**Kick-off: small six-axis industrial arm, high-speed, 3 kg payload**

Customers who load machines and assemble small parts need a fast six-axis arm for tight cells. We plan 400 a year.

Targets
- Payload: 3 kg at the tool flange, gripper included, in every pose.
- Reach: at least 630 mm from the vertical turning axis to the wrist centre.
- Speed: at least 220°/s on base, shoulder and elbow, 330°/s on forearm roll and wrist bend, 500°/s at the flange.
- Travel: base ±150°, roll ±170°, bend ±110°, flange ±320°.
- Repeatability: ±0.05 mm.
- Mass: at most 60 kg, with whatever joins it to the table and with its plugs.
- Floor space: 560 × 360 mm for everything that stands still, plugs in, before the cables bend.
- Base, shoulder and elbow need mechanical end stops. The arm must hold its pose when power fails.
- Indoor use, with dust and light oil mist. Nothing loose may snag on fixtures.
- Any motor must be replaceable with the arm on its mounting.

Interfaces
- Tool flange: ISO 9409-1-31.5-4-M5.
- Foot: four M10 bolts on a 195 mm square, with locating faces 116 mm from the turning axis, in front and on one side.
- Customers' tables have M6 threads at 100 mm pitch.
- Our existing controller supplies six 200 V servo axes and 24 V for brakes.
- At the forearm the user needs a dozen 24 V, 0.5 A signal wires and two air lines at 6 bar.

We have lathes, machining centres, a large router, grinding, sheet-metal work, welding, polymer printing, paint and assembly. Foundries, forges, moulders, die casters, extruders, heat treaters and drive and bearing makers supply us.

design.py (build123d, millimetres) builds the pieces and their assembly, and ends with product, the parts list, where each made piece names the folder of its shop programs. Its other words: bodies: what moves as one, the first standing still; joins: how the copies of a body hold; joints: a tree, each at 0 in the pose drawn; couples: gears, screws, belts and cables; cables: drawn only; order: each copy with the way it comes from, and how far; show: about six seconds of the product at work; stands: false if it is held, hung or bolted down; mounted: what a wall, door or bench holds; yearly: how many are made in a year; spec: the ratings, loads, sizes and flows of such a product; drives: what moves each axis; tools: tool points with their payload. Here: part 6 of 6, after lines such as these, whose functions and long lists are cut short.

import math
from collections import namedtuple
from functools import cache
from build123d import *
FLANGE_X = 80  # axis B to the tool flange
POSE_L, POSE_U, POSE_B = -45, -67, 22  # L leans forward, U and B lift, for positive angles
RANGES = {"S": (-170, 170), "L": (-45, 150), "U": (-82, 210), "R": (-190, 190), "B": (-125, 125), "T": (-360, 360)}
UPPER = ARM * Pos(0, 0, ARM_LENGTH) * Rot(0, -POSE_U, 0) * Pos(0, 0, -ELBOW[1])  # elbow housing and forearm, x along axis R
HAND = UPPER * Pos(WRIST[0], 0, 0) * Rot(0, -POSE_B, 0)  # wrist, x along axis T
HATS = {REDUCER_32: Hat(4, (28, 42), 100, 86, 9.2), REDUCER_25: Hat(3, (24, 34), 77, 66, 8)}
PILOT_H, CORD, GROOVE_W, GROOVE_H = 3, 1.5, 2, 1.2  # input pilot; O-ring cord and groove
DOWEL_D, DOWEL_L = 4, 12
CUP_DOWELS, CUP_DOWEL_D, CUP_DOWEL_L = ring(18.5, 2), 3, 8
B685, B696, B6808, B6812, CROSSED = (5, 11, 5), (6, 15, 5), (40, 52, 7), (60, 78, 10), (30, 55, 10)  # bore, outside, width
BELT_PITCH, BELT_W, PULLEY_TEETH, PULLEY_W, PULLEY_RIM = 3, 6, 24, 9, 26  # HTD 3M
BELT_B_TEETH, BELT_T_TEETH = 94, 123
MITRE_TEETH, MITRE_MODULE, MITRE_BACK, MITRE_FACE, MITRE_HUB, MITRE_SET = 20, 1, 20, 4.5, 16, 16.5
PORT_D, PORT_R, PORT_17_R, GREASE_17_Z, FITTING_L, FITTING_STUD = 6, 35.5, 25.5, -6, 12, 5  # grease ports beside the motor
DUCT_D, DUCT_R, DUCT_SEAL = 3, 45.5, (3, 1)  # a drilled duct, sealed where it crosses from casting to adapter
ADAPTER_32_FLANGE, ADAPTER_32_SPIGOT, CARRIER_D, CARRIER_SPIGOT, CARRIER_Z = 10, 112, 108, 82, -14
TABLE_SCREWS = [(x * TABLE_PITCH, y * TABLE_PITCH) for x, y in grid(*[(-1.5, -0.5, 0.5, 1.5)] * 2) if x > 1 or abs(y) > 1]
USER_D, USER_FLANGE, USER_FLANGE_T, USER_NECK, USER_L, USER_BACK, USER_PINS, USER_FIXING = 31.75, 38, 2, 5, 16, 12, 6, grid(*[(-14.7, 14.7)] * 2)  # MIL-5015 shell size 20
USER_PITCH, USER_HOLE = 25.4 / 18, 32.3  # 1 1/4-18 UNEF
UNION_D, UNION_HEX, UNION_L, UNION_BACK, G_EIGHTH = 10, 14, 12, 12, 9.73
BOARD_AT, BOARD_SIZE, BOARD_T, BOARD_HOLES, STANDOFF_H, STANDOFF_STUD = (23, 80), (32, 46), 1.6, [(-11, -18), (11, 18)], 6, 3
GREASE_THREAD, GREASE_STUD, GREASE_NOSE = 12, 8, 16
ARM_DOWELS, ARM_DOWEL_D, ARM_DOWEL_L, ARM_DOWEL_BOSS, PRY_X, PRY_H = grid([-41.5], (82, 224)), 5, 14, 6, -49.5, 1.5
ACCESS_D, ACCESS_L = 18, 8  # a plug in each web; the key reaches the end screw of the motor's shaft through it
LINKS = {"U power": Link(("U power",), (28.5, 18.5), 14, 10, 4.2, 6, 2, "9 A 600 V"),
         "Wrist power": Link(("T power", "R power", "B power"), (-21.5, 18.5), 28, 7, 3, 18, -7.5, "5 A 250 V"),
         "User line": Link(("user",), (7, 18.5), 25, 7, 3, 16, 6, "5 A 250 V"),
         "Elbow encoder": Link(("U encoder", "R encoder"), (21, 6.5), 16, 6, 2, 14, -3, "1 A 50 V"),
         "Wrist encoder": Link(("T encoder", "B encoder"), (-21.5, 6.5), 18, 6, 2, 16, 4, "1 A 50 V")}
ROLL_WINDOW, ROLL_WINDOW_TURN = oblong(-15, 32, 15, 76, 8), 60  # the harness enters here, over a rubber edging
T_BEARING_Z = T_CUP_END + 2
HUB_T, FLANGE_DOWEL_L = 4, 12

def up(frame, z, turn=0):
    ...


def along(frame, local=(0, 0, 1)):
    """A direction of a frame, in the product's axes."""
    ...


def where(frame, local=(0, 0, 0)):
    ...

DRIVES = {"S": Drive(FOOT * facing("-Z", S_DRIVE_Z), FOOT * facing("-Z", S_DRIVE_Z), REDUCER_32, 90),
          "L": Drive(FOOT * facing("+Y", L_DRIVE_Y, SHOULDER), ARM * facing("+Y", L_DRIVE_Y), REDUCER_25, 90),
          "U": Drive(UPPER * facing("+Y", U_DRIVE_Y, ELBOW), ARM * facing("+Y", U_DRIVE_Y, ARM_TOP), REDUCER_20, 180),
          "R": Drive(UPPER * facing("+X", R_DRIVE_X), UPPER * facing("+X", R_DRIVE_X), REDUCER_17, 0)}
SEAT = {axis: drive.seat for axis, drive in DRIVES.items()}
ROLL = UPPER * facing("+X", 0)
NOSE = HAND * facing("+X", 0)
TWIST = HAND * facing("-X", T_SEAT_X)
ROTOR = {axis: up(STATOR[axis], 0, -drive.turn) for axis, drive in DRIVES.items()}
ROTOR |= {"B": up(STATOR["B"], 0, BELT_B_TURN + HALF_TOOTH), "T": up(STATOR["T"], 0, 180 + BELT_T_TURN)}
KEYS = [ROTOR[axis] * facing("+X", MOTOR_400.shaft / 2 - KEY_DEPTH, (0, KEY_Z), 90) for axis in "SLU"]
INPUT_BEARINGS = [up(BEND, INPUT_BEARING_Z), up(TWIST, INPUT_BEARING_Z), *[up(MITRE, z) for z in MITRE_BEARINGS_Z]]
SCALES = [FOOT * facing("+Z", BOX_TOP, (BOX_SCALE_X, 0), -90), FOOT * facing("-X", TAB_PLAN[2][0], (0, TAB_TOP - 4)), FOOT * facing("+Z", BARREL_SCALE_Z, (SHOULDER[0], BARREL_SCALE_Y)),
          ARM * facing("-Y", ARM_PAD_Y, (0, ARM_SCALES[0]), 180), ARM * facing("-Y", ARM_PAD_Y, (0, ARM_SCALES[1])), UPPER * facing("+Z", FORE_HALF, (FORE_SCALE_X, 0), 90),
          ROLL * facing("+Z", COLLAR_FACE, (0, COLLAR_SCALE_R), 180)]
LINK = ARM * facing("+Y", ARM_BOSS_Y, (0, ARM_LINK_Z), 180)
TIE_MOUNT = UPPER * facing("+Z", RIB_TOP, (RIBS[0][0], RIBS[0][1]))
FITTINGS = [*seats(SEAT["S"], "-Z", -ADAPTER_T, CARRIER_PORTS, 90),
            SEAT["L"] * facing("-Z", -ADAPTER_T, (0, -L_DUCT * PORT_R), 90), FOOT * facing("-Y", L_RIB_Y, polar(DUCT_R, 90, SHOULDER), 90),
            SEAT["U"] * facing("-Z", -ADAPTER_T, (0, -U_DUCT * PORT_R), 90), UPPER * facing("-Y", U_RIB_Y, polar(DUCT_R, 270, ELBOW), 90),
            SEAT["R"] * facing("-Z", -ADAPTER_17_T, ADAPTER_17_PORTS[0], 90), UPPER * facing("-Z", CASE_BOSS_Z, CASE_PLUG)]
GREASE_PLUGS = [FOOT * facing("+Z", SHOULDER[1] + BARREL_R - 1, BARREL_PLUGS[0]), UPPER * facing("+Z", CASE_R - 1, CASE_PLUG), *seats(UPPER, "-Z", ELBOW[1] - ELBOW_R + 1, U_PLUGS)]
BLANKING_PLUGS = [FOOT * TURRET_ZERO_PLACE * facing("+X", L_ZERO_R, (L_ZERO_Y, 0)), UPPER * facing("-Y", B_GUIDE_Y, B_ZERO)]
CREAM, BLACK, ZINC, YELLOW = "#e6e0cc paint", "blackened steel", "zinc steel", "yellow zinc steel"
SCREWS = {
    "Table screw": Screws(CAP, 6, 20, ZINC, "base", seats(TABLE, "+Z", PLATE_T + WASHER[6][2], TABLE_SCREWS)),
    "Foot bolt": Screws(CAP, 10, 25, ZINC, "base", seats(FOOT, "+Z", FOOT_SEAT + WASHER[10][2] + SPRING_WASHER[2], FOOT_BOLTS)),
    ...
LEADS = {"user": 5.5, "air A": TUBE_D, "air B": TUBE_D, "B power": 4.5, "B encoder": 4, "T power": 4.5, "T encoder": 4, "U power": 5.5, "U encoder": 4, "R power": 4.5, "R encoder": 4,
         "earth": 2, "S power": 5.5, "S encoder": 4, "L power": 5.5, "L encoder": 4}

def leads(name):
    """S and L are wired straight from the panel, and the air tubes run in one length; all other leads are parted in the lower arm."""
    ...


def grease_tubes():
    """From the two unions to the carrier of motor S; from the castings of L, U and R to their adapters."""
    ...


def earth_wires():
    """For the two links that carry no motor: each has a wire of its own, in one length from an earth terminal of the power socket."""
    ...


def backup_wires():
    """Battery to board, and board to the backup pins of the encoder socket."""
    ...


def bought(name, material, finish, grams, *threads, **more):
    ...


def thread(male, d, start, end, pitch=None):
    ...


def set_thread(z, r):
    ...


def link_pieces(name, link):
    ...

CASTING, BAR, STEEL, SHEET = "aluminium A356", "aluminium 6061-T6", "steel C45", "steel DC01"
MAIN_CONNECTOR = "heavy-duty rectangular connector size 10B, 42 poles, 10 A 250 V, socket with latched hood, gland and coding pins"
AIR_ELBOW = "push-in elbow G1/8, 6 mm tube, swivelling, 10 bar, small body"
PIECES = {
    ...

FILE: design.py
    "Carrier O-ring": {"bought": f"ORING {CARRIER_SPIGOT}x{CORD}"},
    "Flange O-ring": {"bought": f"ORING {CROSSED[1]}x{CORD}"},
    "Duct O-ring": {"bought": "ORING {}x{}".format(*DUCT_SEAL)},
    "Parallel key": bought("parallel key DIN6885 A 4 x 4 x 10, steel C45", STEEL, "bright steel", 1.15),
    "Dowel": {"bought": f"ISO2338 {DOWEL_D}x{DOWEL_L}"},
    "Cover dowel": {"bought": f"ISO2338 {ARM_DOWEL_D}x{ARM_DOWEL_L}"},
    "Wrist dowel": {"bought": f"ISO2338 {CUP_DOWEL_D}x{CUP_DOWEL_L}"},
    "Flange dowel": {"bought": f"ISO2338 {CUP_DOWEL_D}x{FLANGE_DOWEL_L}"},
    "Forearm dowel": {"bought": f"ISO2338 {DOWEL_D}x{DOWEL_L}"},
    "Stop buffer": bought("polyurethane buffer bar 16 x 22, 60 long, 90 Shore A", "TPU", "#c9a227 plastic", 25),
    "Stop pad": bought("polyurethane buffer strip 8 x 32, 27 long, 95 Shore A", "TPU", "#c9a227 plastic", 8),
    "Elbow pad": bought("polyurethane buffer strip 14 x 20, 18 long, 95 Shore A", "TPU", "#c9a227 plastic", 6),
    "Motor pulley": bought("timing pulley HTD 3M, 24 teeth, 6 mm belt, bore 6, without hub and flanges", "aluminium 6061", "aluminium", 7, set_thread(PULLEY_W / 2, 9.5)),
    "Pulley": bought("timing pulley HTD 3M, 24 teeth, 6 mm belt, bore 6, without hub", "aluminium 6061", "aluminium", 8, set_thread(PULLEY_W / 2, 9.5)),
    **{f"{axis} belt": bought(f"timing belt round-tooth 3 mm, 6 wide, endless, {teeth * BELT_PITCH} long, {teeth} teeth", "rubber", "black rubber", teeth / 25, flexible=True)
       for axis, teeth in (("B", BELT_B_TEETH), ("T", BELT_T_TEETH))},
    "Mitre gear": bought("mitre gear module 1, 20 teeth, bore 6, case-hardened and lapped", "case-hardening steel 16MnCr5", "blackened steel", 18, set_thread(MITRE_SET, MITRE_HUB / 2)),
    "Mitre shim": bought("shim ring DIN988 6 x 12 x 0.5", "steel", "bright steel", 0.3),
    "Twist shim": bought("shim ring DIN988 6 x 12 x 1.5", "steel", "bright steel", 1),
    "Main socket": bought(MAIN_CONNECTOR, "aluminium", "#8f9094 paint", 130),
    "Main plug seal": bought(MAIN_CONNECTOR, "rubber", "black rubber", 3),
    "Main plug hood": bought(MAIN_CONNECTOR, "aluminium", "#8f9094 paint", 190),
    "Main plug latch": bought(MAIN_CONNECTOR, "steel", ZINC, 40),
    "Main plug gland": bought(MAIN_CONNECTOR, "brass", "chrome", 70),
    "Main plug cable": bought(MAIN_CONNECTOR, "rubber", "black rubber", 12),
    "Coding pin": bought(MAIN_CONNECTOR, "steel", ZINC, 1.2),
    "User socket": bought("round flange socket, shell size 20, 1 1/4-18 UNEF, 17 poles, 5 A 50 V", "aluminium", "dark grey paint", 35, thread(True, USER_D, USER_NECK, USER_L, USER_PITCH)),
    "User cap": bought("screw cap for a round socket, shell size 20", "aluminium", "black plastic", 12, thread(False, USER_D, USER_NECK, USER_L, USER_PITCH)),
    "Air union": bought("bulkhead union M10 x 1, 4 mm tube to G1/8, 10 bar", "brass", "chrome", 18, thread(True, UNION_D, 0, -UNION_BACK, 1), thread(False, G_EIGHTH, UNION_L, UNION_L - 8, 0.907)),
    "Union nut": {"bought": "ISO4035 M10x1"},
    "Air elbow stud": bought(AIR_ELBOW, "brass", "chrome", 8, thread(True, G_EIGHTH, 0, -6, 0.907)),
    "Air elbow body": bought(AIR_ELBOW, "PBT", "black plastic", 3),
    "Grease union": bought("grease union M12, port M8 to a 4 mm tube", "brass", CREAM, 34, thread(True, GREASE_THREAD, 0, -GREASE_STUD), thread(False, 8, GREASE_NOSE, GREASE_NOSE - 9)),
    "Grease fitting": bought("miniature tube fitting M6, 4 mm tube, straight, 8 across flats, hexagon socket", "brass", "chrome", 3, thread(True, PORT_D, 0, -FITTING_STUD)),
    "Grease plug": bought("screw plug M6 with collar and hexagon socket", "steel", CREAM, 3, thread(True, 6, 0, -5)),
    "Zeroing plug": bought("slotted screw plug M8, head 19", "steel", CREAM, 9, thread(True, 8, 0, -7)),
    "Wrist zeroing plug": bought("slotted screw plug M6, head 15", "steel", CREAM, 5, thread(True, 6, 0, -5)),
    "Access plug": bought("screw plug DIN906 M18 x 1.5, hexagon socket", "steel", ZINC, 13, thread(True, ACCESS_D, 0, -ACCESS_L)),
    "Blanking plug": bought("rubber blanking plug for a 4 mm hole", "rubber", "#e6e0cc plastic", 0.2),
    "Window edging": bought("rubber edge strip 1.2 mm, 135 long", "rubber", "black rubber", 1.2),
    "Floor edging": bought("rubber edge strip 1.2 mm, 240 long", "rubber", "black rubber", 3),
    "Guard tie": bought("cable tie 3.6 x 200, polyamide", "PA6", "black plastic", 0.4),
    "Guide tie": bought("cable tie 3.6 x 140, polyamide", "PA6", "black plastic", 0.4),
    "Root cap": bought("rubber push-in plug for a 62 mm hole, 5.5 deep", "rubber", "#e6e0cc plastic", 16),
    "Tie mount": bought("cable tie mount 21 x 15, screw fixing M4", "PA6", "black plastic", 2),
    "Battery pack": bought("lithium battery pack 3.6 V 2 Ah, two half-AA cells with lead and plug", "steel", "#5b4a9c plastic", 20),
    "Standoff": bought("male-female hexagon standoff M3 x 6 + 3, 5.5 across flats, brass", "brass", "brass", 1.2, thread(True, 3, 0, -STANDOFF_STUD), thread(False, 3, STANDOFF_H, 1)),
    "Earth terminal": bought("bare ring terminal 1.5 to 2.5 mm2, M4", "copper, tinned", "tin", 1.2),
    **{piece: kind for name, link in LINKS.items() for piece, kind in link_pieces(name, link).items()},
    "Table washer": {"bought": "ISO7089 M6"},
    "Foot washer": {"bought": "ISO7089 M10"},
    "Foot spring washer": bought("spring lock washer M10, DIN 127 B, 10.2 x 18.1 x 2.2", "zinc steel", ZINC, 2.6),
    "Motor plate washer": {"bought": "ISO7089 M4"},
    # The screws of the drives are class 12.9; they, the set screws and the port plugs go in with thread-locking compound, which has no join here
    **{name: {"bought": f"{kind.standard} M{kind.d}x{kind.length}", "finish": kind.finish} for name, kind in SCREWS.items()},
}


# ---------------------------------------------------------------- Copies by body
def copies(name, *numbers):
    return [f"{name}-{k}" for k in numbers or range(1, len(SCREWS[name].places) + 1)]


def each(names, number=1):
    return [f"{name}-{number}" for name in names.split(", ")]


MOTOR_COPY = {"S": ("400 W motor", 1), "L": ("400 W motor", 2), "U": ("200 W motor", 1), "R": ("50 W motor", 1), "B": ("50 W motor", 2), "T": ("50 W motor", 3)}
UNIT_SIZE = {"S": 32, "L": 25, "U": 20, "R": 17}


def motor(axis, *parts):
    name, k = MOTOR_COPY[axis]
    return [copy for part in parts or ("stator", "brake", "encoder", "plug", "rotor") for copy in copies(f"{name} {part}", *((2 * k - 1, 2 * k) if part == "plug" else (k,)))]


def reducer(axis, *parts):
    return [f"Reducer {UNIT_SIZE[axis]} {part}-1" for part in parts or ("housing", "flexspline", "output", "wave generator")]


def adapter(axis):
    """What the motor is screwed to."""
    return "Motor carrier-1" if axis == "S" else f"Motor adapter {UNIT_SIZE[axis]}-1"


def pressure_ring(axis):
    return f"Pressure ring {UNIT_SIZE[axis]}-1"


def shaft_part(axis, name):
    return f"Small {name}-1" if axis == "R" else f"Large {name}-{'SLU'.index(axis) + 1}"


def rings(name, number=1):
    return each(f"{name} inner ring, {name} outer ring", number)


def has_hat(axis):
    return DRIVES[axis].unit in HATS


def output_flange(axis):
    return f"Output flange {UNIT_SIZE[axis]}-1"


def fixed_side(axis):
    brim = reducer(axis, "flexspline") if has_hat(axis) else []
    return [*motor(axis, "stator", "brake", "encoder", "plug"), *reducer(axis, "housing", "seat O-ring"), *brim, adapter(axis), shaft_part(axis, "input seal")]


def output_side(axis):
    return [*reducer(axis, "output", "output O-ring"), *([*reducer(axis, "spline O-ring"), output_flange(axis)] if has_hat(axis) else reducer(axis, "flexspline"))]


def input_side(axis):
    return [*motor(axis, "rotor"), *reducer(axis, "wave generator"), shaft_part(axis, "seal sleeve"), shaft_part(axis, "end washer")]


TABLE_WASHERS = copies("Table washer", *range(1, len(TABLE_SCREWS) + 1))
MAIN_PARTS = "Main socket, Main plug seal, Main plug hood, Main plug latch, Main plug gland, Main plug cable"
COVER_DOWELS, LINK_PAIRS = copies("Cover dowel", 1, 2), [each(f"{name} socket, {name} plug") for name in LINKS]


def main_connector(k):
    return [*each(MAIN_PARTS, k), *copies("Coding pin", *range(4 * k - 3, 4 * k + 1))]


BODIES = {
    "base": [*each("Adapter plate, Base, Connector panel, Panel gasket, Battery board, Battery holder, Battery pack, Scale plate, Stop bar, Earth terminal, Dowel, User socket, User cap, Trunk clip band, Trunk clip liner"),
             *output_side("S"), pressure_ring("S"), *main_connector(1), *main_connector(2), *[c for k in (1, 2) for c in each("Air union, Union nut, Standoff, Stop buffer", k)],
             *TABLE_WASHERS, *copies("Foot washer", 1, 2, 3, 4), *copies("Foot spring washer", 1, 2, 3, 4)],
    "turret": [*each("Turret, Shoulder cup, Turret cover, Turret gasket, Shoulder gasket, Grease plug, Zeroing plug, Blanking plug, Motor adapter 32, Carrier O-ring, Duct O-ring, Harness guard, Guard tie, Floor edging"),
               *fixed_side("S"), *fixed_side("L"), *each("Branch clip band, Branch clip liner", 4),
               *copies("Scale plate", 2, 3), *copies("Grease fitting", 1, 2, 3, 4), *[c for k in (1, 2) for c in each("Stop pad, Grease union", k)], *each("Trunk clip band, Trunk clip liner", 2)],
    "lower arm": [*each("Lower arm, Lower arm cover, Harness holder, Shoulder guide, Elbow guide, Branch clip band, Branch clip liner"), *output_side("L"), *output_side("U"), pressure_ring("L"), pressure_ring("U"),
                  *each("Earth terminal, Zeroing plug, Branch clip band, Branch clip liner", 2), *copies("Dowel", 2, 3), *copies("Scale plate", 4, 5), *copies("Access plug", 1, 2), *COVER_DOWELS,
                  *sum(LINK_PAIRS, []), *copies("Guide tie", 1, 2)],
    "elbow": [*each("Elbow housing, Elbow cup, Rear cap, Side cover, Elbow ring, Roll collar, Elbow gasket, Rear gasket, Side gasket, Roll seal, Large bearing outer ring, Tie mount"),
              *fixed_side("U"), *fixed_side("R"), *copies("Grease plug", 2, 3, 4), *copies("Grease fitting", 5, 6, 7, 8), *each("Branch clip band, Branch clip liner", 3), "Duct O-ring-2", "Scale plate-7", *copies("Elbow pad", 1, 2)],
    "forearm": [*each("Forearm, Roll shaft, Window edging, Cable sleeve, Harness bush, Near forearm cover, Far forearm cover, User plate, User gasket, Bend housing, B input cap, B input seal, B circular spline, Root cap, B belt, T belt"),
                *each("Bearing retainer, Bearing shim, Fork bearing outer ring, Input bearing outer ring, Roll pressure ring, Forearm dowel"), *each("User socket, User cap, Blanking plug", 2), *output_side("R"), "Dowel-4", "Scale plate-6",
                *[c for axis in "BT" for c in motor(axis, "stator", "brake", "encoder", "plug")], *copies("Air union", 3, 4), *copies("Union nut", 3, 4), *copies("Motor plate washer", 1, 2, 3, 4),
                *[c for k in (1, 2) for c in each("Forearm gasket, Motor plate, Large bearing inner ring, Air elbow stud, Air elbow body", k)]],
    "wrist": [*each("Wrist body, Twist housing, Wrist cap, Mitre housing, Input cap, B flexspline, T circular spline, Wrist zeroing plug, Fork bearing inner ring, Flange bearing outer ring, Tail bearing outer ring"),
              *each("Bend seal, Mitre seal, Flange seal, Flange O-ring"), "Large bearing outer ring-2", *copies("Input bearing outer ring", 2, 3, 4), *copies("Wrist dowel", 1, 2)],
    "flange": [*each("Tool flange, Output hub, T flexspline, Flange bearing inner ring"), "Tail bearing outer ring-2", *copies("Flange dowel", 1, 2)],
    **{f"{axis} rotor": [*input_side(axis), f"Parallel key-{k}"] for k, axis in enumerate("SLU", 1)},
    "R rotor": input_side("R"),
    "B rotor": [*motor("B", "rotor"), "Motor pulley-1"],
    "T rotor": [*motor("T", "rotor"), "Motor pulley-2"],
    "B input": each("Input shaft, B wave generator, Input bearing inner ring, Tail bearing inner ring, Pulley"),
    "mitre input": [*each("Mitre shaft, Mitre gear"), "Pulley-2", *copies("Mitre shim", 1, 2), *copies("Input bearing inner ring", 3, 4)],
    "T input": [*each("T wave generator, Twist shim"), *each("Input shaft, Mitre gear, Input bearing inner ring, Tail bearing inner ring", 2)],
}
for name, kind in SCREWS.items():
    BODIES[kind.body] += copies(name)

PRESSED = [*[(shaft_part(axis, "input seal"), adapter(axis)) for axis in "SLUR"], ("Roll seal-1", "Roll collar-1"), ("Flange seal-1", "Wrist cap-1"), ("Harness bush-1", "Cable sleeve-1"),
           ("Bend seal-1", "Wrist body-1"), ("B input seal-1", "B input cap-1"), ("Mitre seal-1", "Mitre housing-1"), ("Root cap-1", "Forearm-1"), ("Blanking plug-1", "Turret-1"), ("Blanking plug-2", "Forearm-1"),
           ("Dowel-1", "Base-1"), *[(pin, "Lower arm-1") for pin in copies("Dowel", 2, 3) + COVER_DOWELS], *[(pin, "Wrist body-1") for pin in copies("Wrist dowel", 1, 2)],
           *[(piece, "Roll shaft-1") for piece in ("Large bearing inner ring-1", "Dowel-4", "Forearm dowel-1")], ("Large bearing outer ring-2", "Wrist body-1"),
           *[(piece, "Tool flange-1") for piece in ("Flange bearing inner ring-1", *copies("Flange dowel", 1, 2))],
           ("Fork bearing inner ring-1", "Mitre housing-1"), ("Tail bearing outer ring-1", "Wrist body-1"), ("Tail bearing outer ring-2", "Output hub-1"),
           *[(f"Input bearing inner ring-{k}", shaft) for k, shaft in enumerate(("Input shaft-1", "Input shaft-2", "Mitre shaft-1", "Mitre shaft-1"), 1)],
           *[each("Air elbow body, Air elbow stud", k) for k in (1, 2)]]  # an elbow is sold with its body pushed over the barb of its stud, where it swivels stiffly
# Outer rings slide into their seats with retaining compound, so that no press goes through the balls.
GLUED = [("Large bearing outer ring-1", "Roll collar-1"), *[(f"Input bearing outer ring-{k}", seat) for k, seat in enumerate(("B input cap-1", "Input cap-1", "Mitre housing-1", "Mitre housing-1"), 1)],
         *[(piece, "Turret-1") for piece in ("Stop pad-1", "Stop pad-2", "Floor edging-1")], *[(buffer, piece) for buffer in copies("Stop buffer", 1, 2) for piece in ("Base-1", "Stop bar-1")], ("Window edging-1", "Roll shaft-1"),
         *[(piece, "Elbow housing-1") for piece in copies("Elbow pad", 1, 2)]]
SNAPPED = [(socket, "Harness holder-1") for socket, _ in LINK_PAIRS]
TIED = [("Guard tie-1", "Harness guard-1"), ("Guide tie-1", "Shoulder guide-1"), ("Guide tie-2", "Elbow guide-1")]


# ---------------------------------------------------------------- Motion
def hinge(name, on, moves, frame, axis, pose=None):
    travel = {} if pose is None else {"range": [limit - pose for limit in RANGES[name]]}
    return {"name": name, "type": "hinge", "on": on, "moves": moves, "at": where(frame), "axis": axis, **travel}


UPRIGHT, FAR, NEAR, REAR = [0, 0, 1], [0, 1, 0], [0, -1, 0], [-1, 0, 0]
DOWN, AHEAD, BACK, OUT, IN = [0, 0, -1], along(ROLL), along(ROLL, (0, 0, -1)), along(NOSE), along(TWIST)
JOINTS = [
    hinge("S", "base", "turret", SEAT["S"], UPRIGHT, 0),
    hinge("L", "turret", "lower arm", SEAT["L"], FAR, POSE_L),
    hinge("U", "lower arm", "elbow", SEAT["U"], NEAR, POSE_U),
    hinge("R", "elbow", "forearm", SEAT["R"], AHEAD, 0),
    hinge("B", "forearm", "wrist", HAND, NEAR, POSE_B),
    hinge("T", "wrist", "flange", up(NOSE, T_BEARING_Z), OUT, 0),
    hinge("S rotor", "turret", "S rotor", ROTOR["S"], UPRIGHT),
    hinge("L rotor", "turret", "L rotor", ROTOR["L"], FAR),
    hinge("U rotor", "elbow", "U rotor", ROTOR["U"], NEAR),
    hinge("R rotor", "elbow", "R rotor", ROTOR["R"], AHEAD),
    hinge("B input", "forearm", "B input", INPUT_BEARINGS[0], NEAR),
    hinge("B rotor", "forearm", "B rotor", ROTOR["B"], NEAR),
    hinge("T input", "wrist", "T input", INPUT_BEARINGS[1], OUT),
    hinge("mitre input", "wrist", "mitre input", INPUT_BEARINGS[2], FAR),
    hinge("T rotor", "forearm", "T rotor", ROTOR["T"], FAR),
]
COUPLES = [
    # With the flexspline held, a hat unit gives one more than its nominal ratio, and does not reverse.
    *[{"follows": f"{axis} rotor", "drive": axis, "ratio": ratio, "between": reducer(axis, "wave generator", "output" if has_hat(axis) else "flexspline"), "unit": True} for axis, ratio in zip("SLUR", (-101, 121, 100, -80))],
    *[{"follows": f"{axis} input", "drive": axis, "ratio": ratio, "between": each(f"{axis} wave generator, {axis} flexspline"), "unit": True} for axis, ratio in zip("BT", (-80, -50))],
    {"follows": "B rotor", "drive": "B input", "between": ["Motor pulley-1", "Pulley-1"], "belt": "B belt-1"},
    {"follows": "mitre input", "drive": "T input", "ratio": -1, "between": ["Mitre gear-1", "Mitre gear-2"]},
    # Bending the wrist turns this belt too, which the controller makes up for; only the drive says so
    {"follows": "T rotor", "drive": "mitre input", "between": ["Motor pulley-2", "Pulley-2"], "belt": "T belt-1"},
]
# Rated and peak torque at the joint: the lesser of the reducer's rating and of the motor's through the gearing at 70 %.
# The amplifier of S is held to the torque of L: more would tilt the bearing of L too hard. With the arm drawn in, the rotor and wave generator of S (2 kg m2 at the joint) take most of it.
AXIS_RATINGS = {"S": (87, 217, 250), "L": (87, 217, 245), "U": (44.6, 107, 300), "R": (8.9, 26, 375), "B": (7.8, 23, 375), "T": (5.4, 16, 600)}


# ---------------------------------------------------------------- Order of assembly
def put(names, way=None, travel=60):
    names = [names] if isinstance(names, str) else names
    return {"put": names, **({"from": way, "travel": travel} if way else {})}


def fit(name, place, travel=60):
    """Comes in along the z of its place."""
    return put(name, along(place), travel)


def tighten(name, travel=60):
    by_way = {}
    for copy, place in zip(copies(name), SCREWS[name].places):
        by_way.setdefault(tuple(along(place)), []).append(copy)
    return [put(names, list(way), travel) for way, names in by_way.items()]


def group(name, way, travel, *steps):
    return [{"group": name, "steps": list(steps)}, put(f"@{name}", way, travel)]


def tie(name):
    return {"put": [name], "in_place": "tied"}


def fittings(*numbers):
    return [fit(f"Grease fitting-{k}", FITTINGS[k - 1], 20) for k in numbers]


def motor_on_adapter(axis):
    way = along(SEAT[axis])
    key = [fit(f"Parallel key-{k}", place, 20) for k, place in enumerate(KEYS, 1) if "SLU"[k - 1] == axis]
    ports = fittings(*{"S": (1, 2), "L": (3,), "U": (5,), "R": (7,)}[axis]) + [step for name in (f"{axis} port plug", f"{axis} outlet plug") if name in SCREWS for step in tighten(name, 20)]
    duct = [put(f"Duct O-ring-{k}", [-v for v in way], 20) for k in (1, 2) if "LU"[k - 1] == axis]
    flange = [*group("S flange", way, 60, put("Motor adapter 32-1"), put("Carrier O-ring-1", [-v for v in way], 20)), *tighten("Carrier screw", 190)] if axis == "S" else []
    return [put(motor(axis)), put(shaft_part(axis, "seal sleeve"), way), *key,
            *group(f"{axis} adapter", way, 60, put(adapter(axis)), put(shaft_part(axis, "input seal"), way), *ports, *duct), *tighten(f"{axis} motor screw", 190), *flange]


def reducer_on_motor(axis, travel=80):
    way = along(SEAT[axis])
    flange = [put(reducer(axis, "spline O-ring"), way, travel), put(output_flange(axis), way, travel), *tighten(f"{axis} spline screw", travel)] if has_hat(axis) else []
    return [put(reducer(axis, "seat O-ring"), way, travel), put(reducer(axis), way, travel), put(shaft_part(axis, "end washer"), way, travel), *tighten(f"{axis} end screw", travel),
            *flange, put(reducer(axis, "output O-ring"), way, travel)]


def drive_unit(axis, way, travel):
    return [*group(f"{axis} drive", way, travel, *motor_on_adapter(axis), *reducer_on_motor(axis)), *tighten(f"{axis} reducer screw", 130)]


def cup_input(axis, k, way, *cap):
    return [put(f"{axis} circular spline-1", way, 80),
            *group(f"{axis} input", way, 80, put(f"Input shaft-{k}"), put(f"{axis} wave generator-1", way), *tighten(f"{axis} hub screw", 30), put(rings("Input bearing", k), way, 30)),
            *cap, *tighten(f"{axis} spline screw")]


def wrist_motor(axis, k, way):
    return [*group(f"{axis} motor", way, 130, put(f"Motor plate-{k}"), put(motor(axis), [-v for v in way], 40), *tighten(f"{axis} motor screw", 110), put(f"Motor pulley-{k}", way, 30), *tighten(f"{axis} motor pulley screw", 40)),
            put(copies("Motor plate washer", 2 * k - 1, 2 * k), way, 30), *tighten(f"{axis} plate screw", 40),
            {"put": [f"{axis} belt-1"], "in_place": "wound"}]  # it is endless: laid in the rimmed pulley, slid onto the motor's, and tensioned by sliding the motor plate


def connector(names):
    """Mated, it is pushed up the arm into its window."""
    return {"put": names, "path": [along(LINK, (0, -18, 0)), along(LINK, (0, 0, 60))]}


def cover(name, gasket, screw_name, way):
    return [put(gasket, way, 100), put(f"{name}-1", way, 100), *tighten(screw_name, 100)]


def user_outlet(k, way, screw_name):
    back, unions = [-v for v in way], (2 * k - 1, 2 * k)
    return [put(f"User socket-{k}", back, 40), *tighten(screw_name, 30), put(f"User cap-{k}", way, 30), put(copies("Air union", *unions), way, 40), put(copies("Union nut", *unions), back, 30)]


FRONT = [1, 0, 0]
ORDER = [
    put("Adapter plate-1"), put(TABLE_WASHERS, UPRIGHT, 20), *tighten("Table screw", 40),

    *group("turret on base", UPRIGHT, 40,
           put("Turret-1"), {"put": each("Branch clip band, Branch clip liner", 4), "path": [[0, 0, 20], [20, -45, 0], [0, 0, 180]]}, *tighten("Turret clip screw", 200), put("Floor edging-1", DOWN, 90),
           put(each("Trunk clip band, Trunk clip liner", 2), NEAR, 90), *tighten("Neck clip screw", 90), *drive_unit("S", DOWN, 220),
           *group("base", DOWN, 160, put("Base-1"), put("Dowel-1", UPRIGHT, 130), put(each("Trunk clip band, Trunk clip liner"), UPRIGHT, 150), *tighten("Base clip screw", 150),
                  *group("stop", UPRIGHT, 100, put("Stop bar-1"), put("Stop buffer-1", FAR, 20), put("Stop buffer-2", NEAR, 20)),
                  put("Scale plate-1", UPRIGHT), *tighten("Base scale screw"), put("Earth terminal-1", REAR), *tighten("Base earth screw")),
           put(pressure_ring("S"), DOWN), *tighten("S output screw")),
    *[{"put": copies(name, *numbers), "path": [[0, 0, 30], [0, y, 0]]} for name in ("Foot washer", "Foot spring washer", "Foot bolt") for numbers, y in (((1, 3), -90), ((2, 4), 90))],
    {"put": ["Grease fitting-4"], "path": [[0, -15, 0], [0, 0, -15], [0, -80, 0]]}, *drive_unit("L", FAR, 300), put(copies("Stop pad", 1, 2), FAR),
    put("Harness guard-1", FAR, 100), *tighten("Guard screw"), tie("Guard tie-1"), fit("Blanking plug-1", BLANKING_PLUGS[0], 20),
    *[fit(f"Scale plate-{k + 1}", SCALES[k], 30) for k in (1, 2)], *tighten("Turret scale screw", 30),
    put(copies("Grease union", 1, 2), NEAR), *tighten("Inlet plug", 30), put(each("Grease plug, Zeroing plug"), UPRIGHT, 30), *tighten("Barrel screw", 30),
    *group("lower arm", FAR, 80,
           put("Lower arm-1"), put(["Dowel-2", "Dowel-3", "Scale plate-4", "Scale plate-5"], NEAR, 80), *tighten("Arm scale screw", 80), put("Zeroing plug-2", FAR),
           *[put(each("Branch clip band, Branch clip liner", k), FAR) for k in (1, 2)], *tighten("Arm clip screw"), put("Harness holder-1", FAR), *tighten("Harness socket screw"),
           *[connector(pair) for pair in LINK_PAIRS[::-1]],
           put("Earth terminal-2", FAR), *tighten("Arm earth screw"), put(COVER_DOWELS, FAR, 30), put(copies("Access plug", 1, 2), FAR, 110)),
    put(pressure_ring("L"), FAR, 110), *tighten("L output screw", 110),
    *group("elbow", NEAR, 80,
           put("Elbow housing-1"), {"put": each("Branch clip band, Branch clip liner", 3), "path": [along(UPPER, (0, 0, -65)), [0, 130, 0]]}, *tighten("Elbow clip screw", 140), *fittings(6, 8),
           *group("U motor", FAR, 260, *motor_on_adapter("U")), *tighten("U adapter screw", 120), *reducer_on_motor("U", 110), *tighten("U reducer screw", 110),
           put("Elbow ring-1", FAR), *tighten("Ring screw"), put(copies("Elbow pad", 1, 2), FAR), *drive_unit("R", BACK, 100),
           *group("roll shaft", AHEAD, 130, put("Roll shaft-1"), put("Window edging-1", along(up(ROLL, 0, ROLL_WINDOW_TURN), (1, 0, 0)), 30), put(rings("Large bearing"), AHEAD, 40),
                  put("Dowel-4", BACK, 30), put("Forearm dowel-1", AHEAD, 30)), *tighten("R output screw", 140),
           *group("collar", AHEAD, 60, put("Roll collar-1"), put("Roll seal-1", AHEAD, 30)), *tighten("Collar screw"), put("Scale plate-7", AHEAD, 30), *tighten("Collar scale screw", 30),
           *[fit(f"Grease plug-{k + 1}", GREASE_PLUGS[k], 30) for k in (1, 2, 3)], fit("Tie mount-1", TIE_MOUNT, 30), *tighten("Tie mount screw", 30)),
    put(pressure_ring("U"), FAR, 110), *tighten("U output screw", 110),
    put(each("Shoulder guide, Elbow guide"), FAR), *tighten("Guide screw"), tie("Guide tie-1"), tie("Guide tie-2"),
    *group("sleeve", AHEAD, 40, put("Cable sleeve-1"), put("Harness bush-1", AHEAD, 40)),
    put("Forearm-1", AHEAD), put("Roll pressure ring-1", AHEAD, 250), *tighten("Forearm screw", 250), put("Root cap-1", AHEAD, 140),
    put("Blanking plug-2", NEAR, 20), fit("Scale plate-6", SCALES[5], 30), *tighten("Forearm scale screw", 30),
    *group("wrist", AHEAD, 120,
           put("Wrist body-1"), put([*rings("Tail bearing"), *copies("Wrist dowel", 1, 2)], NEAR, 40), put("Bend seal-1", NEAR, 30), put(rings("Large bearing", 2), NEAR, 30),
           *group("twist drive", OUT, 60,
                  put("Twist housing-1"), *group("flange", OUT, 30, put("Tool flange-1"), put(rings("Flange bearing"), IN, 30), put(copies("Flange dowel", 1, 2), IN, 30)), put("Flange O-ring-1", OUT, 30),
                  *group("output hub", IN, 60, put("Output hub-1"), put(rings("Tail bearing", 2), IN, 20)), put("T flexspline-1", IN), *tighten("T flexspline screw"),
                  *cup_input("T", 2, IN, put("Input cap-1", IN)), put("Twist shim-1", IN, 30), put("Mitre gear-2", IN, 30), *tighten("T gear screw", 40), put("Wrist zeroing plug-1", NEAR, 30)),
           *group("wrist cap", OUT, 30, put("Wrist cap-1"), put("Flange seal-1", OUT, 20)), *tighten("Wrist screw"), *tighten("Wrist grease plug", 20)),
    put("Bend housing-1", NEAR), *tighten("Bend housing screw"), put("B flexspline-1", NEAR), *tighten("B flexspline screw"),
    *cup_input("B", 1, NEAR, *group("B cap", NEAR, 60, put("B input cap-1"), put("B input seal-1", NEAR, 20))), put("Pulley-1", NEAR, 30), *tighten("B input pulley screw", 20),
    *group("mitre drive", FAR, 60,
           put("Mitre housing-1"), put("Mitre seal-1", NEAR, 30), *group("mitre shaft", FAR, 60, put("Mitre shaft-1"), put(rings("Input bearing", 4), FAR, 30)),
           put(rings("Input bearing", 3), NEAR, 30), put("Mitre shim-1", NEAR, 30), put("Mitre gear-1", NEAR, 30), *tighten("Mitre gear screw", 30), put("Mitre shim-2", FAR, 30)),
    *tighten("Mitre housing screw"), put(rings("Fork bearing"), FAR, 40), put("Bearing shim-1", FAR, 30), put("Bearing retainer-1", FAR, 30), *tighten("Retainer screw", 30),
    put("Pulley-2", FAR, 30), *tighten("Mitre pulley screw", 20),
    *wrist_motor("B", 1, NEAR), *wrist_motor("T", 2, FAR),
    put("Panel gasket-1", REAR),
    *group("panel", REAR, 60,
           put("Connector panel-1"), *[put(main_connector(k), REAR, 40) for k in (1, 2)], *tighten("Main socket screw", 120), *user_outlet(1, REAR, "Panel socket screw"),
           put(copies("Standoff", 1, 2), FRONT, 30), put("Battery board-1", FRONT, 30), *tighten("Board screw", 30), put("Battery pack-1", FRONT, 30), put("Battery holder-1", FRONT, 30), *tighten("Battery holder screw", 30)),
    *tighten("Panel screw", 130),
    *cover("Turret cover", "Turret gasket-1", "Turret cover screw", UPRIGHT), *cover("Shoulder cup", "Shoulder gasket-1", "Shoulder cup screw", NEAR),
    *cover("Elbow cup", "Elbow gasket-1", "Elbow cup screw", NEAR), *cover("Rear cap", "Rear gasket-1", "Rear cap screw", BACK), *cover("Side cover", "Side gasket-1", "Side cover screw", FAR),
    put("Lower arm cover-1", FAR, 100), *tighten("Arm cover screw", 100),
    *cover("Near forearm cover", "Forearm gasket-1", "Near cover screw", NEAR), *cover("Far forearm cover", "Forearm gasket-2", "Far cover screw", FAR),
    put("User gasket-1", NEAR, 40), *group("user plate", NEAR, 40, put("User plate-1"), *user_outlet(2, NEAR, "User socket screw")), *tighten("User plate screw"),
    *[put(each("Air elbow stud, Air elbow body", k), NEAR, 30) for k in (1, 2)],
]

product = {
    "name": "Motoman HP3 high-speed six-axis robot arm",
    "yearly": 400,
    "pieces": PIECES,
    "bodies": BODIES,
    "joins": [[a, b, kind] for kind, pairs in (("press", PRESSED), ("glue", GLUED), ("snap", SNAPPED), ("tie", TIED)) for a, b in pairs],
    "joints": JOINTS,
    "couples": COUPLES,
    "drives": [{"joint": axis, "by": motor(axis, "stator", "rotor"), "rated": rated, "peak": peak, "speed": speed, "brake": True, **({"with": "B"} if axis == "T" else {})}
               for axis, (rated, peak, speed) in AXIS_RATINGS.items()],
    "tools": [{"on": "Tool flange-1", "at": where(up(NOSE, FLANGE_X)), "payload_kg": 3}],
    "order": ORDER,
    # Rails, all from the controller, which stands in a cabinet of its own (three-phase 200 V, 1 kVA):
    #   motor power: six servo amplifiers, 200 V; S and L 2.8 A (8.5 peak), U 2.1 A (6.5), R, B and T 0.7 A (2); first main socket, one "power" lead to each motor, with its earth.
    #     Phases and earth are 0.75 mm2 on S, L and U and 0.5 mm2 on R, B and T; the brake pair is 0.3 mm2; encoder and user wires are 0.2 mm2.
    #   brakes: 24 V, 0.3 A each, from the brake relay output, in the same "power" leads; they close when the supply drops.
    #   encoders: 5 V, 0.15 A each, and a serial pair to each amplifier; second main socket, one "encoder" lead to each motor.
    #   encoder backup: 3.6 V, 0.2 mA, from the battery pack through the battery board to the second main socket, and on in the "encoder" leads.
    #   user line: 16 wires, 24 V, 0.5 A each, and two air tubes, 6 bar, from the connector panel to the user plate on the forearm.
    #   earth: each motor's frame, and the link that it is bolted to, by its "power" lead; base (2.5 mm2) and lower arm (1.5 mm2) by a wire and a screw of their own, through no connector.
    #   in the lower arm: U has a 9 A connector with 6 poles (three phases, earth, brake pair) for its 6.5 A; R, B and T have 6 each of the 18 poles of a 5 A one for their 2 A;
    #     each encoder has 7 poles (supply, serial and backup pairs, screen) of the 14 and the 16 of two fine connectors.
    # Breaker and fuses are in the controller. The emergency stop and the gate switch act there too: they drop the motor contactors and the brake supply.
    # Each gear room is greased from outside with its outlet open: S by the two unions, L and U by the two plugs of their barrels, R by the plug on the elbow housing
    # and the outlet under the rear cap, B and T by the three plugs of the wrist.
    "cables": [*[lead for name in LEADS if name != "earth" for lead in leads(name)], *backup_wires(), *earth_wires(), *grease_tubes()],
    "show": [{"move": {"S": -60, "L": 85, "U": 75, "B": -80}, "seconds": 1.4},
             {"move": {"L": 100, "U": 80, "B": -70, "T": 180}, "seconds": 0.8},
             {"move": {"S": 20, "L": 45, "U": 90, "R": 150, "B": 30, "T": -180}, "seconds": 1.4},
             {"move": {"S": 115, "L": 100, "U": 80, "R": 0, "B": -70, "T": 90}, "seconds": 1.4},
             {"move": {"S": 0, "L": 0, "U": 0, "R": 0, "B": 0, "T": 0}, "seconds": 1.5}],
    "stands": False,
    "mounted": ["Adapter plate-1", *copies("Table screw")],
    # 45 kg for the arm, 8 kg for the adapter plate and 0.6 kg for the two main plugs.
    "spec": {"grams": 53600, "mates": [["Tool flange-1", "PCD 31.5"], ["Base-1", "holes 195"]]},
}
